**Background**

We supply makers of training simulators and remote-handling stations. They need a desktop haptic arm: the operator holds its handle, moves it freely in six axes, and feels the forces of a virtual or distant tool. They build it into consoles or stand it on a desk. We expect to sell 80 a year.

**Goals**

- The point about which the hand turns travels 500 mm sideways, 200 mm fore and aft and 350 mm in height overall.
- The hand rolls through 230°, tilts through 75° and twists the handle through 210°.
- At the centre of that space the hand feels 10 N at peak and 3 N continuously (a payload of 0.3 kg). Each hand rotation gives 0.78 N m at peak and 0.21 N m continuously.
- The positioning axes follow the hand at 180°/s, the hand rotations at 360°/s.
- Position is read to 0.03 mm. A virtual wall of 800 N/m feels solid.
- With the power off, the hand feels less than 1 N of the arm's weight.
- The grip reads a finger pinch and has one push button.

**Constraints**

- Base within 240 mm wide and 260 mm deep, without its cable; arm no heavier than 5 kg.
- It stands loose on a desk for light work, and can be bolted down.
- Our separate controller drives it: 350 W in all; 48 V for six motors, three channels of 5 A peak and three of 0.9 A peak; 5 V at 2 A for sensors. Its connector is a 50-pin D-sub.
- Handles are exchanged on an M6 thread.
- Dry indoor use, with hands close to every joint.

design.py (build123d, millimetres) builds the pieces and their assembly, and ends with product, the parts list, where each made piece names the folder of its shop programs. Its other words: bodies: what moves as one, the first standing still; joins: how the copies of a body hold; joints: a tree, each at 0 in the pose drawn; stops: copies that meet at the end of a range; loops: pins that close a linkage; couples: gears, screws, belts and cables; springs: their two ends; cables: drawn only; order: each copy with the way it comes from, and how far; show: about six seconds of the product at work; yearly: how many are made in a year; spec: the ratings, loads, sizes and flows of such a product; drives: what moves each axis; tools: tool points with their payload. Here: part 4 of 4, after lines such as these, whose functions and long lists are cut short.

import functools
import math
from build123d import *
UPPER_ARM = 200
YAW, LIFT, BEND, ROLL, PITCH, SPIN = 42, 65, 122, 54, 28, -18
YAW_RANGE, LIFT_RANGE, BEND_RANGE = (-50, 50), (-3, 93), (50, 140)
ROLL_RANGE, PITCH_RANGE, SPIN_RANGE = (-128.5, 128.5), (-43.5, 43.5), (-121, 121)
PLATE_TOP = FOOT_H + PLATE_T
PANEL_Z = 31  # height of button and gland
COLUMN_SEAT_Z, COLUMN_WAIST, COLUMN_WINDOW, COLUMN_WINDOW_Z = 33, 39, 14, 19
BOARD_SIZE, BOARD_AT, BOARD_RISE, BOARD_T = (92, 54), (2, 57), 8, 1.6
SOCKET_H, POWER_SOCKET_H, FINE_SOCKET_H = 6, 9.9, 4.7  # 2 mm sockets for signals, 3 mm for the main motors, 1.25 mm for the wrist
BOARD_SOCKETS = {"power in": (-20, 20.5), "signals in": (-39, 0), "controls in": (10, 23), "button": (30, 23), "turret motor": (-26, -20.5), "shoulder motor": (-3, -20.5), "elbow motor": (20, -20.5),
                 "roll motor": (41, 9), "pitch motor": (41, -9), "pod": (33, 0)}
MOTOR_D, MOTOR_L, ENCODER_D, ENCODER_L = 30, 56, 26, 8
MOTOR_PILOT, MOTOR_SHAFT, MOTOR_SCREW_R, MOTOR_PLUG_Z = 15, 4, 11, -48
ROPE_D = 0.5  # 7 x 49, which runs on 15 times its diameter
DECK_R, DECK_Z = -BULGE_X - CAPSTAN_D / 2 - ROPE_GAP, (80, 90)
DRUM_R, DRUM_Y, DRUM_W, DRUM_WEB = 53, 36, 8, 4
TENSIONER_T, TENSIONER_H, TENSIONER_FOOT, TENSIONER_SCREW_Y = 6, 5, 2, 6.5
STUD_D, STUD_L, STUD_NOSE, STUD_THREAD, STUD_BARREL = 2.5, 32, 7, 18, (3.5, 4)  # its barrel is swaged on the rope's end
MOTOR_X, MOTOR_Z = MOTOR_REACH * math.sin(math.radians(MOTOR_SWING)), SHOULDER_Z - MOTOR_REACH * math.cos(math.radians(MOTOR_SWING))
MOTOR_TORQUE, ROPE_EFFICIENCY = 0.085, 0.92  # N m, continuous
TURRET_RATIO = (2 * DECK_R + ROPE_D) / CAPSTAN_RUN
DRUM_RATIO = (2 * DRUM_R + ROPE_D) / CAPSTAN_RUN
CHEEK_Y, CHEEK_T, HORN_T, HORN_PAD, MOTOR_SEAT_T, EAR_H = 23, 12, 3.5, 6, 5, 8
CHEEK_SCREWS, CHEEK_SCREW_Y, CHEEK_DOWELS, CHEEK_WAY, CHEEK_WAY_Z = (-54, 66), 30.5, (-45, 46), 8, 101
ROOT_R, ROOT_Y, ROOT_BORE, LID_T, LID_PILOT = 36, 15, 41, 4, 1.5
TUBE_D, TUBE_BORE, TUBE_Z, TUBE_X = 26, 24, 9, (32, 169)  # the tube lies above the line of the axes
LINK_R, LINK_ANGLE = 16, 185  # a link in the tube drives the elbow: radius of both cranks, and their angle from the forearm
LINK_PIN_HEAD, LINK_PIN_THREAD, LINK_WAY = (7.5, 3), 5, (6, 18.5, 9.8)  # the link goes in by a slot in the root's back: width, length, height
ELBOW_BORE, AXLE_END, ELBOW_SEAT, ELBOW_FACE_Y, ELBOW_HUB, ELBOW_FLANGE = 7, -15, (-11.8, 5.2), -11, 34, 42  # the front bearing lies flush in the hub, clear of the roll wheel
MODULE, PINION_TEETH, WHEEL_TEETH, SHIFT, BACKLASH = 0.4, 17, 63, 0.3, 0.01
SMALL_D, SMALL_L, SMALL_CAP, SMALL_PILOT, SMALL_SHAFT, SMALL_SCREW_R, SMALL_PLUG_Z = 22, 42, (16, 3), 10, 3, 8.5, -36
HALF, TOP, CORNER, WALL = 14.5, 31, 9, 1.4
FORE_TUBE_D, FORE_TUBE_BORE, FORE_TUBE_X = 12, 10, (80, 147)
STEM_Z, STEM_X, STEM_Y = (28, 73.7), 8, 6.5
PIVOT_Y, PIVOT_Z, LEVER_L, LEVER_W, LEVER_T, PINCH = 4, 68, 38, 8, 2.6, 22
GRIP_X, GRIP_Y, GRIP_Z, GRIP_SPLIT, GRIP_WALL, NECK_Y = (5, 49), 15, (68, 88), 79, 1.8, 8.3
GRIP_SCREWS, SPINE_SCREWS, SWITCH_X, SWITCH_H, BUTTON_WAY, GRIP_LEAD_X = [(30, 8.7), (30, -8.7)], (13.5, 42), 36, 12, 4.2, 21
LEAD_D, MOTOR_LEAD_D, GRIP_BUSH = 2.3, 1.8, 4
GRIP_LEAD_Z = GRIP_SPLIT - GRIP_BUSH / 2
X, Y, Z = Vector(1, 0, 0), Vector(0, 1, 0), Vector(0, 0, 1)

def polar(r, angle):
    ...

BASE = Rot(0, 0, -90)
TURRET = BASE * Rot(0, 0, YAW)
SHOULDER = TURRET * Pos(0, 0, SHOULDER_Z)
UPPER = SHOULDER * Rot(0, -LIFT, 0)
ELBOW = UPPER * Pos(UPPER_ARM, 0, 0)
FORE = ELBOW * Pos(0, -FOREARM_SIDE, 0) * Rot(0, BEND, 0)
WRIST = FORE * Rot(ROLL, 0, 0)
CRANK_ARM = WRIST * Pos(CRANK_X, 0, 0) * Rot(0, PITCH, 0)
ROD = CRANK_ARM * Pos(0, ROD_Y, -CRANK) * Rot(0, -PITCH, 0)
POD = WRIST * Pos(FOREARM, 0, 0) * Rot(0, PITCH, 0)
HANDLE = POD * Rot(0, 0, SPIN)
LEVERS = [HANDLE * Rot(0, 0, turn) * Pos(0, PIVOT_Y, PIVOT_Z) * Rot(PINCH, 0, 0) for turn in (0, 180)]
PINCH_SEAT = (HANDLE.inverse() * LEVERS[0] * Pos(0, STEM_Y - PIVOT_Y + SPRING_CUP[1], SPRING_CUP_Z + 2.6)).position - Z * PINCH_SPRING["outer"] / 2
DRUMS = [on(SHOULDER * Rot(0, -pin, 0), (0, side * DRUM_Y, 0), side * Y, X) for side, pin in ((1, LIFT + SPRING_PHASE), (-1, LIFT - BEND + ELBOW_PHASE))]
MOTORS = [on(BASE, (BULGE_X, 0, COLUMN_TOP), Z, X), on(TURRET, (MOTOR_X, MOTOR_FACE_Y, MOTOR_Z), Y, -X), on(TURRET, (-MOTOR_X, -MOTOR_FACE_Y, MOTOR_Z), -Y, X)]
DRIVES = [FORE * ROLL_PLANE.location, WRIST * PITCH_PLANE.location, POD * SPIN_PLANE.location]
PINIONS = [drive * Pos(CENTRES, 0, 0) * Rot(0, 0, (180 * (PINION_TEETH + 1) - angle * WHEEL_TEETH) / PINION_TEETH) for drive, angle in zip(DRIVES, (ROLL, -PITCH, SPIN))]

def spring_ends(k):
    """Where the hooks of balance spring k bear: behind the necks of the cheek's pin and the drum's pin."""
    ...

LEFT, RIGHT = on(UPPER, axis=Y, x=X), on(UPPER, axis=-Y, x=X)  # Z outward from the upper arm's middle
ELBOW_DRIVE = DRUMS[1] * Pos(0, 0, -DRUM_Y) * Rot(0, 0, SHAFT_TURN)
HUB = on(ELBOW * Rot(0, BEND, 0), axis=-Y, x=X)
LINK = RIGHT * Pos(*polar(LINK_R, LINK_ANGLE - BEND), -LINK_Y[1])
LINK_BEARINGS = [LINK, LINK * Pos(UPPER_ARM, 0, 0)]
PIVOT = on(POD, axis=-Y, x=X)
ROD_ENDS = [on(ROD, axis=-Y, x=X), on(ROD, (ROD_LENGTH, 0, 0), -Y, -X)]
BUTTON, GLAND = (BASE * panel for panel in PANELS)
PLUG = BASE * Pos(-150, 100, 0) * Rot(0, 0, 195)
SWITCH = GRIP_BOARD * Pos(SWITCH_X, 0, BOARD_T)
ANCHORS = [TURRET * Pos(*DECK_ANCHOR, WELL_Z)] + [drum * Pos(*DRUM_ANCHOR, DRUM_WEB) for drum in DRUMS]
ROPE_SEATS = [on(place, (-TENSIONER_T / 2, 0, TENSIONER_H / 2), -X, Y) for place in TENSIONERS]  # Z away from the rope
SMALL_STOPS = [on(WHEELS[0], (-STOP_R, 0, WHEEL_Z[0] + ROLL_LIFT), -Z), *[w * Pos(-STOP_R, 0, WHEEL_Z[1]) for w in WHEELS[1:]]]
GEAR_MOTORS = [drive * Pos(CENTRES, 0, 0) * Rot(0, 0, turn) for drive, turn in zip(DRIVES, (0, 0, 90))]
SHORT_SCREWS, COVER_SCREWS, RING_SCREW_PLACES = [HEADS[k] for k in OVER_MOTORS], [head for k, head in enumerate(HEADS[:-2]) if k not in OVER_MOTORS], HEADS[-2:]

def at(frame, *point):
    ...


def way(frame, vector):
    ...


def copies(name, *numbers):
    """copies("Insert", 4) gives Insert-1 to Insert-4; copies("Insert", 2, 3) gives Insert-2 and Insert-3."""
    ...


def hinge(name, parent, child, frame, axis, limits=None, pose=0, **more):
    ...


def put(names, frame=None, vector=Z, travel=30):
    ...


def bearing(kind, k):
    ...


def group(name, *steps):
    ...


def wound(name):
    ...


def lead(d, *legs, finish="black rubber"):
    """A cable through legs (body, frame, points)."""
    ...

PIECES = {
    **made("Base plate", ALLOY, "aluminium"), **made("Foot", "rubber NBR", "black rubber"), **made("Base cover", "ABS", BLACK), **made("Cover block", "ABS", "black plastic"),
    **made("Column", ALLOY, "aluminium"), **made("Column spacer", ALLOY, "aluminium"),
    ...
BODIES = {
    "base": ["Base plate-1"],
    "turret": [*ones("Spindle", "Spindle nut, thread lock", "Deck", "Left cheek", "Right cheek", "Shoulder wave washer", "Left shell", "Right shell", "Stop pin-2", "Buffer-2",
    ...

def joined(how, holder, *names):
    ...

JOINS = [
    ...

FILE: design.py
    *joined("glue", "Column", "Column liner"), *joined("glue", "Spindle", "Spindle liner"), *joined("glue", "Left cheek", "Cheek liner"), *joined("glue", "Left lid", "Trunnion liner"),
    *joined("glue", "Elbow bracket", "Axle liner"), *joined("glue", "Pod frame", "Line plug"),
    *joined("glue", "Stem", "Finger shell"), *joined("glue", "Palm shell", *copies("Grip insert", 2)),
    *joined("solder", "Grip board", "Grip switch"),
]

JOINTS = [
    hinge("turret", "base", "turret", TURRET, Z, YAW_RANGE, YAW),
    hinge("shoulder", "turret", "upper arm", SHOULDER, -Y, LIFT_RANGE, LIFT),
    hinge("elbow", "upper arm", "forearm", ELBOW, Y, BEND_RANGE, BEND),
    hinge("roll", "forearm", "roll link", FORE, X, ROLL_RANGE, ROLL),
    hinge("pitch", "roll link", "pod", POD, Y, PITCH_RANGE, PITCH),
    hinge("handle", "pod", "handle", POD, Z, SPIN_RANGE, SPIN),
    hinge("finger", "handle", "finger lever", LEVERS[0], -X, (0, PINCH)), hinge("thumb", "handle", "thumb lever", LEVERS[1], -X, (0, PINCH)),  # one Hall sensor reads their sum as the pinch
    hinge("elbow drum", "upper arm", "elbow drum", SHOULDER, Y), hinge("elbow link", "elbow drum", "elbow link", LINK, Z),
    hinge("crank", "roll link", "crank", CRANK_ARM, Y), hinge("push rod", "crank", "push rod", ROD, Y),
    *[hinge(f"{name} rotor", parent, f"{name} rotor", place, Z) for name, parent, place in zip(("turret", "shoulder", "elbow"), ("base", "turret", "turret"), MOTORS)],
    *[hinge(f"{name} pinion", parent, f"{name} pinion", place, Z) for name, parent, place in zip(("roll", "pitch", "handle"), ("forearm", "roll link", "pod"), PINIONS)],
    {"name": "grip button", "type": "slide", "on": "handle", "moves": "grip button", "at": at(SWITCH), "axis": way(SWITCH, -Z), "range": [0, 0.25]},
    {"name": "base button", "type": "slide", "on": "base", "moves": "base button", "at": at(BUTTON), "axis": way(BUTTON, -Z), "range": [0, 1.5]},
]

GEAR_RATIO = WHEEL_TEETH / PINION_TEETH
COUPLES = [
    {"follows": "turret rotor", "drive": "turret", "between": ["Capstan-1", "Deck-1"], "belt": "Turret rope-1", "crossed": True},
    {"follows": "shoulder rotor", "drive": "shoulder", "between": ["Capstan-2", "Drum-1"], "belt": "Drum rope-1", "crossed": True},
    # This motor stands on the turret, so its rotor follows the drum's angle to the turret, elbow less shoulder; only the elbow's share is coupled here
    {"follows": "elbow rotor", "drive": "elbow drum", "between": ["Capstan-3", "Drum-2"], "belt": "Drum rope-2", "crossed": True},
    {"follows": "roll pinion", "drive": "roll", "ratio": -GEAR_RATIO, "between": ["Pinion-1", "Wheel-1"]},
    {"follows": "pitch pinion", "drive": "crank", "ratio": GEAR_RATIO, "between": ["Pinion-2", "Wheel-2"]},
    {"follows": "handle pinion", "drive": "handle", "ratio": -GEAR_RATIO, "between": ["Pinion-3", "Wheel-3"]},
]


def motor_steps(k):
    place = MOTORS[k - 1]
    return [group(f"motor {k}", put([f"Motor-{k}", f"Motor shaft-{k}"]), put(f"Capstan-{k}", place, Z, 15), put(f"Capstan screw, thread lock-{k}", place, X, 15)),
            put(f"@motor {k}", place, -Z, 30), put(copies("Motor screw, thread lock", 4 * k - 3, 4 * k), place, Z, 15)]


def rope_steps(k, rope):
    """The rope is wound from its eyelet, and its stud drawn up until the spring has its length."""
    anchor, seat = ANCHORS[k - 1], ROPE_SEATS[k - 1]
    return [put(f"Rope eyelet-{k}", anchor, Z, 8), put(f"Anchor screw-{k}", anchor, Z, 10), wound(rope),
            group(f"tensioner {k}", put(f"Rope tensioner-{k}"), put(f"Rope stud-{k}", seat, -Z, 27), put(f"Rope spring-{k}", seat, Z, 20), put(f"Rope nut, thread lock-{k}", seat, Z, 6)),
            put(f"@tensioner {k}", anchor, Z, 8), put(copies("Tensioner screw", 2 * k - 1, 2 * k), anchor, Z, 10)]


def wrist_drive_steps(k, screws, *bands):
    """Motor, rear bearing and wheel of a wrist drive; the wheel slides in between the plates."""
    drive, pin = DRIVES[k - 1], SMALL_STOPS[k - 1]
    return [group(f"gear motor {k}", put([f"Gear motor-{k}", f"Gear motor shaft-{k}"]), put(f"Pinion-{k}", drive, Z, 10), *[put(band, drive, Z, 40) for band in bands]),
            group(f"wheel {k}", put(f"Wheel-{k}"), put(f"Small stop pin-{k}", pin, Z, 10), put(f"Small buffer-{k}", pin, Z, 8)),
            put(bearing("Rear", k), drive, Z, 40), put(f"@gear motor {k}", drive, -Z, 50), put(screws, drive, Z, 9), put(f"@wheel {k}", drive, -X, 35)]


def cover_screws(*numbers):
    return [put(f"Cover screw-{k}", COVER_SCREWS[k - 1], Z, 8) for k in numbers]


LINK_X, LINK_Z = polar(LINK_R, LINK_ANGLE - BEND)
LINK_PATH = [-X * LINK_X, Vector(-12, 0, LINK_WAY[2] - LINK_Z), -X * (UPPER_ARM + ROOT_R)]  # over the elbow's axle, down into the tube, and out of the root's back

# Each lead is threaded, crimped contacts first, as its link is fitted, and the contacts then click into their plug. Here the leads have no step of their own
ORDER = [
    put("Base plate"), put("Foot", BASE, -Z, 5), put(["Column", *copies("Pillar", 2)], BASE, Z, 10), put(copies("Plate screw", 6), BASE, -Z, 15),
    put(copies("Standoff", 4), BASE, Z, 10), put("Junction board", BASE, Z, 70), put(copies("Board screw", 4), BASE, Z, 10),
    put(bearing("Main", 1), BASE, Z, 50), put("Column spacer", BASE, Z, 45), put(bearing("Main", 2), BASE, Z, 15),
    group("bridge", put("Bridge"), *motor_steps(1), put("Stop pin", BASE, Z, 10), put("Buffer", BASE, Z, 10)),
    put("@bridge", BASE, Z, 70), put(copies("Bridge screw", 4) + copies("Pillar screw", 2), BASE, Z, 15), put("Spindle", BASE, Z, 60), put("Spindle nut, thread lock", BASE, -Z, 40), put("Column liner", BASE, X, 15),
    put("Deck", BASE, Z, 15), put(copies("Deck screw", 4), BASE, Z, 15), put("Spindle liner", BASE, Z, 65), put(copies("Cheek dowel", 4), BASE, Z, 15), *rope_steps(1, "Turret rope"),

    group("elbow shaft", put("Right lid"), put(bearing("Shaft", 1), RIGHT, Z, 20), put("Lid spacer", RIGHT, Z, 15), put(bearing("Shaft", 2), RIGHT, Z, 10), put("Elbow shaft", RIGHT, Z, 35),
          put("Root crank", RIGHT, -Z, 20), put("Crank set screw, thread lock", ELBOW_DRIVE, X, 20)),
    group("elbow hub", put("Elbow hub"), put(bearing("Arm", 1), HUB, -Z, 10), put(bearing("Arm", 2), HUB, Z, 10), put("Stop pin-3", HUB, -Z, 10), put("Buffer-3", HUB, -Z, 8)),
    group("elbow link", put("Elbow link"), put(bearing("Link", 1) + bearing("Link", 2), LINK, Z, 8), put("Link shim", LINK, Z, 5), put("Link shim-2", LINK, -Z, 5)),
    group("left cheek", put("Left cheek"), put(bearing("Main", 3), LEFT, -Z, 10), put("Cheek liner", LEFT, -Z, 15), *motor_steps(2), put(["Cheek pin, thread lock", "Stop pin-2"], LEFT, Z, 15), put("Buffer-2", LEFT, Z, 10)),
    group("right cheek", put("Right cheek"), put("Shoulder wave washer", RIGHT, -Z, 12), put(bearing("Main", 4), RIGHT, -Z, 10), *motor_steps(3), put("Cheek pin, thread lock-2", RIGHT, Z, 15)),
    group("shoulder", put("Root"), put("Upper arm tube", UPPER, X, 20), put("Collar", UPPER, X, 15), put("Elbow bracket", UPPER, X, 20),
          put("@elbow hub", HUB, Z, 30), put("Elbow wave washer", HUB, Z, 6), put("Circlip", HUB, Z, 6), put("Axle liner", HUB, Z, 20),
          {"put": ["@elbow link"], "path": [way(UPPER, move) for move in LINK_PATH]}, put("Link pin, thread lock-2", HUB, Z, 15),
          put("@elbow shaft", RIGHT, Z, 20), put(copies("Lid screw", 5, 8), RIGHT, Z, 12), put("Link pin, thread lock", LEFT, Z, 25),
          put("Left lid", LEFT, Z, 10), put(copies("Lid screw", 4), LEFT, Z, 12),
          put("@left cheek", LEFT, Z, 70), put("@right cheek", RIGHT, Z, 70),
          put("Drum dowel", LEFT, Z, 10), put("Drum", LEFT, Z, 15), put("Trunnion liner", LEFT, Z, 27), put([*copies("Drum screw, thread lock", 3), "Drum pin, thread lock"], LEFT, Z, 12), *rope_steps(2, "Drum rope"),
          put("Drum dowel-2", RIGHT, Z, 10), put("Drum-2", RIGHT, Z, 15), put([*copies("Drum screw, thread lock", 4, 6), "Drum pin, thread lock-2"], RIGHT, Z, 12), *rope_steps(3, "Drum rope-2"),
          put("Shoulder spring", LEFT, Z, 15), put("Elbow spring", RIGHT, Z, 15)),
    put("@shoulder", BASE, Z, 20), put(copies("Cheek screw", 4), BASE, Z, 20),
    group("base cover", put("Base cover"), put(copies("Cover block", 4), BASE, -Z, 22), put(copies("Insert", 4), BASE, -Z, 10), put(["Button body", "Button cap"], BUTTON, Z, 25), put("Button nut", BUTTON, -Z, 20),
          put("Cable gland", GLAND, Z, 15), put("Gland nut", GLAND, -Z, 15)),
    {"put": ["@base cover"], "path": [way(BASE, Z * 160), way(UPPER, X * 260)]},  # it goes on and off over the arm
    put(copies("Base cover screw", 4), BASE, -Z, 15), put("Controller plug", BASE, Z, 20),
    *[{"put": [f"{name} shell-1"], "path": [way(TURRET, Z * 60), way(TURRET, Y * 90 * side)]} for name, side in (("Left", 1), ("Right", -1))],
    *[{"put": [f"Shell screw-{k}"], "path": [way(TURRET, -Y * 8 * side), way(TURRET, X * 60 * out)]} for k, (side, out) in enumerate(((1, 1), (1, -1), (-1, 1), (-1, -1)), 1)],
    put("Elbow ring", ELBOW, -Y, 20), put(copies("Ring screw", 2), ELBOW, -Y, 8), put("Elbow cap", ELBOW, Y, 20), *cover_screws(10, 11),

    group("forearm", put("Forearm frame"), *wrist_drive_steps(1, copies("Roll motor screw, thread lock", 2), "Motor band-1"), put("Roll spindle", FORE, X, 55), put(bearing("Arm", 3), FORE, X, 20),
          put("Inner housing", FORE, Y, 25), put("Short cover screw", FORE, Z, 8), *cover_screws(1)),
    put("@forearm", FORE, -Y, 15), put(copies("Forearm screw", 3), FORE, -Y, 25), put("Outer housing", FORE, -Y, 25), put("Short cover screw-2", FORE, Z, 8), *cover_screws(2, 3),
    group("forearm tube", put("Forearm tube"), put("Tube flange", WRIST, -X, 20), put("Yoke", WRIST, X, 15), put("Tube bush", WRIST, X, 8),
          put(bearing("Yoke", 2), WRIST, -Y, 8), put(bearing("Yoke", 1), WRIST, Y, 8)),
    group("roll link", put("Pitch frame"), *wrist_drive_steps(2, copies("Gear motor screw, thread lock", 2)), put(bearing("Front", 1), WRIST, -Y, 10), put("Crank shaft", WRIST, -Y, 25),
          put("@forearm tube", WRIST, X, 15), put(copies("Flange screw", 2), WRIST, X, 10)),
    put("@roll link", WRIST, X, 15), put("Dog screw, thread lock", WRIST, Z, 10), put("Cross top", WRIST, Z, 25), put("Cross bottom", WRIST, -Z, 25), *cover_screws(4, 5, 6, 7),
    put("Crank", WRIST, -Y, 10), put("Set screw, thread lock", CRANK_ARM, -X, 8),
    group("pod left", put("Pod left"), put("Pod bush", POD, Y, 6)),
    group("pod", put("Pod frame"), put(["Pivot axle", "Rod post"], POD, -Y, 15), *wrist_drive_steps(3, copies("Gear motor screw, thread lock", 3, 4), "Motor band-2"), put(bearing("Front", 2), POD, Z, 10), put("Handle shaft", POD, Z, 25),
          put("Line plug", POD, Y, 15), put("Pod right", POD, -Y, 40), put("@pod left", POD, Y, 20), put(copies("Short cover screw", 3, 4), POD, -X, 8), *cover_screws(8, 9)),
    put("@pod", POD, Y, 25), put("Pivot wave washer", PIVOT, Z, 5), put("Axle washer", PIVOT, Z, 5), put("Axle screw, thread lock", PIVOT, Z, 8),
    group("push rod", put("Push rod"), put("Rod stud, thread lock", ROD, -X, 12), put("Rod stud, thread lock-2", ROD, X, 12), put(["Rod end", "Rod end ball"], ROD, -X, 10), put(["Rod end-2", "Rod end ball-2"], ROD, X, 10)),
    put("@push rod", ROD, -Y, 10), put(copies("Rod screw, thread lock", 2), ROD, -Y, 12),
    group("grip board", put("Grip board"), put(["Grip switch", "Grip button"], SWITCH, Z, 6)),
    *[group(f"lever {k}", put(f"Lever-{k}"), put(f"Magnet-{k}", LEVERS[k - 1], Z, 5)) for k in (1, 2)], group("palm shell", put("Palm shell"), put(copies("Grip insert", 2), HANDLE, -Z, 6)),
    group("handle", put("Stem"), put("Pinch spring", HANDLE, Y, 25), put("@lever 1", HANDLE, Y, 15), put("@lever 2", HANDLE, -Y, 15), put(copies("Lever pin", 2), HANDLE, -X, 18),
          put("Finger shell", HANDLE, -Z, 12), put(copies("Spine screw, thread lock", 2), HANDLE, -Z, 7)),
    # The handle is screwed on without its lead, and backed off until the set screw finds the flat; the lead is plugged in last
    put("@handle", HANDLE, Z, 18), put("Stem set screw", HANDLE, X, 6), put("Clamp screw", HANDLE, -Y, 14),
    put("Grip bush", HANDLE, Z, 8), put("@grip board", HANDLE, Z, 15), put("@palm shell", HANDLE, Z, 15), put(copies("Grip screw", 2), HANDLE, -Z, 20),
]


def socket(name, rise=0):
    """The top of a socket of the junction board, in the base's frame."""
    x, y = BOARD_SOCKETS[name]
    high = FINE_SOCKET_H if name in WRIST_LEADS else SOCKET_H if name in ("signals in", "controls in", "button") else POWER_SOCKET_H
    return BOARD_AT[0] + x, BOARD_AT[1] + y, PLATE_TOP + BOARD_RISE + BOARD_T + high + rise


def up_the_spindle(name, x, y, *arch):
    """From a socket through the column's window, and up the hollow spindle."""
    z = COLUMN_WINDOW_Z + x
    return [("base", BASE, socket(name), socket(name, 8), *arch, (32, y, z), (20, y, z - 0.5), (10, y, z), (x + 1.5, y, z + 6), (x, y, 36)), ("turret", BASE, (x, y, 70), (x, y, DECK_Z[1] - 4))]


def up_the_arm(name):
    """The wrist's three leads run side by side from the junction board to the end of the elbow's axle."""
    s = WRIST_LEADS[name]
    return [*up_the_spindle(name, 1.8, s, (52 + s, 40, 35), (52 + s, 20, 26), (46 + s, 6 + s / 2, 22), (39, 0.5 + s, 21)),
            ("turret", TURRET, (2.5 + s, 4, 94), (1 + s, 12, 100), (s, CHEEK_Y, CHEEK_WAY_Z), (s, CHEEK_Y + CHEEK_T + 4, CHEEK_WAY_Z), (-10, 51 + s, 103), (-35, 53 + s, 120), (-42, 53 + s, 145), (-36, 53 + s, 172), (-18, 53 + s, 183), (-5, 53 + s, 173)),
            ("upper arm", UPPER, (0, 45, s), (0, DRUM_Y, s), (0, 17, s), (3, 9.5, 1.5 + s), (14, 6, 7 + s), (32, 5.5, TUBE_Z + s), (100, 5.5, TUBE_Z + s), (165, 6, TUBE_Z + s)),
            ("upper arm", ELBOW, (-20, 8.3, TUBE_Z - 0.5 + s), (-12, 9.5, 6.5 + s), (-4.5, 9, 2.2 + s), (0.3, 3, s), (0, -5, s), (0, AXLE_END, s))]


def round_the_roll(x):
    """A slack turn and a quarter about the roll spindle, which takes the axis's whole range."""
    return "forearm", FORE, (x, 5.5, 5.5), (x + 1.5, -1, 10.5), (x + 3, -8, 8), (x + 4.3, -10.8, 0), (x + 5.5, -7, -7.5), (x + 6.7, 0.5, -8.3), (x + 8, 5.6, -3), (x + 9.3, 5.2, 4)


def small_socket(k):
    return [("forearm", "roll link", "pod")[k], GEAR_MOTORS[k] * Rot(0, 0, 45), *[(SMALL_D / 2 + 1.5, 0, SMALL_PLUG_Z + 3 + z) for z in (6, 0)]]


def rope_end(k):
    """Where rope k runs into its stud."""
    return ("turret", "upper arm", "elbow drum")[k], ROPE_SEATS[k], *[(0, 0, -TENSIONER_T - STUD_NOSE - z) for z in (1.5, 0)]


WRIST_LEADS = {"roll motor": 2.1, "pod": 0, "pitch motor": -2.1}  # each one's place in the row

# Supply, all from the controller in its own case, through the 50-core lead and the junction board (J1 windings, J2 encoders, J8 supply and controls):
#   48 V: six current amplifiers. Motors 1 to 3 take 1.6 A, 5 A at peak; gear motors 4 to 6 take 0.25 A, 0.9 A at peak.
#   5 V, 2 A, on doubled cores, fused at 1.5 A on the junction board. It takes 0.52 A: six encoders, their line drivers with twelve terminated pairs, the pinch's Hall sensor and the button's lamp.
#   Turret, shoulder and elbow motor: a lead each for winding and encoder, from sockets J3, J4 and J5.
#   Roll and pitch gear motor: a lead of 7 cores each, from J6 and J9. Pod: a lead of 11 cores from J10; 7 end in the handle gear motor's plug, 4 in the line plug.
#   Hall sensor and grip button: a lead of 4 cores from the line plug to the grip board's socket. These four leads are of AWG 32 in PTFE, 0.5 over each core.
#   Base button (J7): asks the controller to calibrate, and then to switch the force on and off. The controller works its lamp: flashing until calibrated, lit while the amplifiers are enabled.
#   Each axis homes on its buffer, and then takes its zero from the encoder's next index.
#   The arm has no brake and no fan; the finger sensor on the controller's button box cuts the drives.
# At the joints the leads run in a liner or a bush; in the roll spindle's groove they are bedded in silicone, and in the pitch frame, which is tumbled, they lie still.
# The leads from gland and button have a service loop, so that they are plugged in while the cover stands 100 above its place.
CABLES = [
    lead(10, ("base", GLAND, (0, 0, -16), (0, 0, 0), (0, 0, 27)), ("base", BASE, (-106, 102, 29), (-122, 105.5, 21)), ("base", PLUG, (-12, 0, 11), (0, 0, 9.5))),
    lead(5, ("base", GLAND, (-2, 0, -10), (-2, 1, -20)), ("base", BASE, (-42, 50, 48), (-15, 50, 63), (25, 48, 65), (46, 62, 65), (28, 83, 65), (0, 82, 60), socket("power in", 14), socket("power in"))),
    lead(4, ("base", GLAND, (2.5, 0, -10), (2.5, 2, -20)), ("base", BASE, (-50, 42, 48), (-25, 38, 66), (15, 36, 71), (36, 55, 72), (15, 72, 71), (-18, 66, 66), socket("signals in", 18), socket("signals in"))),
    lead(3, ("base", GLAND, (0, -3, -10), (0, -2, -20)), ("base", BASE, (-40, 60, 40), (-20, 58, 52), (30, 56, 56), (62, 44, 56), (68, 56, 56), (40, 76, 52), socket("controls in", 16), socket("controls in"))),
    lead(2.5, ("base", BASE, socket("button"), socket("button", 8), (44, 72, 42), (66, 40, 48), (72, 0, 58), (66, -40, 58), (48, -42, 46), (52, -16, 36), (68, -2, PANEL_Z)), ("base", BUTTON, (0, 0, -26), (0, 0, -17))),
    lead(3, ("base", BASE, socket("turret motor"), socket("turret motor", 8), (-33, 30, 42), (-48, 12, 46)), ("base", MOTORS[0], (26, 0, MOTOR_PLUG_Z + 21), (MOTOR_D / 2 + 3, 0, MOTOR_PLUG_Z + 11), (MOTOR_D / 2 + 2, 0, MOTOR_PLUG_Z + 3))),
    lead(3, *up_the_spindle("shoulder motor", -1.8, -1.6, (14, 36, 46), (44, 24, 42), (58, 6, 28), (48, -1.6, 18)), ("turret", TURRET, (-1, -2, 98), (5, -6, 106), (9, -15, MOTOR_Z))),
    lead(3, *up_the_spindle("elbow motor", -1.8, 1.6, (32, 32, 39), (43, 20, 30), (45, 8, 19), (39, 2, 17)), ("turret", TURRET, (-3.5, 0, 98), (-7, 6, 106), (-9, 15, MOTOR_Z))),
    lead(MOTOR_LEAD_D, *up_the_arm("roll motor"), ("forearm", FORE, (-2, 5, 6), (-3.5, 0.5, 13), (-7, -5.5, 19.5), (-11, -9, 23.5), (-16, -9.2, 25.9), (-33, -9.4, 25.8)), small_socket(0)),
    lead(MOTOR_LEAD_D, *up_the_arm("pitch motor"), round_the_roll(2.6),
         ("roll link", WRIST, (14, 1.2, 5.6), (17.5, 1.2, 4.8), (22, 1.1, 2.8), (28, 1.2, 1.4), (39, 0.8, 1.5), (44, 3, 1.8), (45.7, 9, 2.3), (46.5, 15, 5.5)), small_socket(1)),
    lead(LEAD_D, *up_the_arm("pod"), round_the_roll(0.3),
         ("roll link", WRIST, (12.5, 0, 7.6), (17, -0.9, 5.4), (22, -0.8, 2), (28, -0.6, -0.8), (38, -1, -0.8), (43.5, 1, -1), (45.6, 7, -1.5), (46.6, 11.5, -5), (51, 13, -10.3), (58, 13, -12.3), (65, 13, -10.4), (70.5, 12, -5),
          (72.5, 7, -1), (77, 1.3, 0), (85, 0, 0), (120, 0, 0), (FORE_TUBE_X[1] + 1, 0, 0), (159, 6, 0), (172, 26, 0), (183, 39, 0), (191, 42, 0), (194, 35, 0)),
         ("pod", POD, (-8, 23, -18.8), (-8, HALF, -18.8), (-5.5, 9.5, -19), (-1.5, 4, -18), (-1.5, 2, -15))),
    lead(LEAD_D, ("pod", POD, (0, 2, -5), (2, 5, 0), (6, 7, -4), (6, 7, -16), (-1, 8.5, -21.2), (-8, 12.5, -21.2), (-8, 17, -21.2), (-6.5, 23.5, -16), (-4.5, 29.5, 4), (-1, 33, 36)),
         ("handle", HANDLE, (-6, 33, 70), (0, 32.5, 88), (7, 30, 91), (15, 26.5, 85), (20, 22, 78.5), (GRIP_LEAD_X, GRIP_Y, GRIP_LEAD_Z), (GRIP_LEAD_X, 9, GRIP_LEAD_Z), (GRIP_LEAD_X, 2.6, GRIP_LEAD_Z + 0.3))),
    lead(1.5, ("pod", POD, (-1.5, 4, -18), (0.5, 4, -22), (-3, 6, -25)), ("pod", GEAR_MOTORS[2] * Rot(0, 0, 45), (SMALL_D / 2 + 1.5, 0, SMALL_PLUG_Z + 3))),

    # The two ends of each drive rope leave the rim round the jaws of its notch, and cross: one to the stud, one to the eyelet
    lead(ROPE_D, ("turret", TURRET, (83.9, -12, 86.5), (84.3, -7, 86.7), (82.5, -4.5, 87)), rope_end(0), finish="stainless steel"),
    lead(ROPE_D, ("turret", TURRET, (83.9, 12, 84.8), (84.3, 7, 84.8), (82.5, 4.5, 85), (78, -3, 85.3), (74.5, -8.8, 85.3)), finish="stainless steel"),
    *[lead(ROPE_D, *legs, finish="stainless steel") for k, body, drum in zip((1, 2), ("upper arm", "elbow drum"), DRUMS) for legs in (
        [(body, drum, (-52, 12, 5), (-52.6, 7, 5), (-50, 4.6, 5.3)), rope_end(k)],
        [(body, drum, (-52, -12, 4.4), (-52.6, -7, 4.4), (-50, -4.6, 4.4), (-46.5, 3, 4.4), (-43.4, 9.8, 4.3))])],
]

product = {
    "name": "Desktop haptic force-feedback robot arm",
    "yearly": 80,
    "pieces": PIECES,
    "bodies": BODIES,
    "joins": JOINS,
    "joints": JOINTS,
    "stops": [{"joint": joint, "at": end, "between": [f"Lever-{k}", "Stem-1"]} for k, joint in enumerate(("finger", "thumb"), 1) for end in (0, PINCH)],
    "loops": [{"between": ["push rod", "pod"], "at": at(ROD_ENDS[1]), "axis": way(ROD, Y)}, {"between": ["elbow link", "forearm"], "at": at(LINK_BEARINGS[1]), "axis": way(LINK, Z)}],
    "couples": COUPLES,
    "springs": [{"copy": copy, "from": ["turret", list(spring_ends(k)[0])], "to": [body, list(spring_ends(k)[1])]} for k, (copy, body) in enumerate((("Shoulder spring-1", "upper arm"), ("Elbow spring-1", "elbow drum")))]
    + [{"copy": "Pinch spring-1", "from": ["thumb lever", at(HANDLE, 0, -PINCH_SEAT.Y, PINCH_SEAT.Z)], "to": ["finger lever", at(HANDLE, *PINCH_SEAT)]}],
    "cables": CABLES,
    "order": ORDER,
    "drives": [
        {"joint": "turret", "by": ["Motor-1", "Motor shaft-1"], "rated": round(MOTOR_TORQUE * TURRET_RATIO * ROPE_EFFICIENCY, 2), "peak": 4.2, "speed": 180},
        {"joint": "shoulder", "by": ["Motor-2", "Motor shaft-2"], "rated": round(MOTOR_TORQUE * DRUM_RATIO * ROPE_EFFICIENCY, 2), "peak": 3.2, "speed": 180},
        {"joint": "elbow", "by": ["Motor-3", "Motor shaft-3"], "rated": round(MOTOR_TORQUE * DRUM_RATIO * ROPE_EFFICIENCY, 2), "peak": 3.2, "speed": 180, "with": "shoulder"},
        *[{"joint": joint, "by": [f"Gear motor-{k}", f"Gear motor shaft-{k}"], "rated": 0.21, "peak": 0.78, "speed": 360} for k, joint in enumerate(("roll", "pitch", "handle"), 1)],
    ],
    "tools": [{"on": "Stem-1", "at": at(HANDLE, 0, 0, STEM_Z[0] + 20), "payload_kg": 0.3}],
    "show": [
        {"move": {"turret": -42, "roll": -54, "pitch": -20, "handle": 18}, "seconds": 1.2},
        {"move": {"shoulder": -30, "elbow": -50, "pitch": -50}, "seconds": 1.2},
        {"move": {"finger": PINCH, "thumb": PINCH}, "seconds": 0.5},
        {"move": {"turret": -80, "shoulder": 10, "elbow": -25, "roll": -130, "handle": 90}, "seconds": 1.5},
        {"move": {"finger": 0, "thumb": 0}, "seconds": 0.4},
        {"move": {"turret": 0, "shoulder": 0, "elbow": 0, "roll": 0, "pitch": 0, "handle": 0}, "seconds": 1.5},
    ],
    "spec": {"grams": 4000, "volts": 48, "watts": 350, "mates": [["Handle shaft-1", "M6"]],
             "loads": [{"on": "Stem-1", "newtons": 10}, {"on": "Finger shell-1", "newtons": 10}, *[{"joint": joint, "newton_metres": 0.78} for joint in ("roll", "pitch", "handle")]]},
}
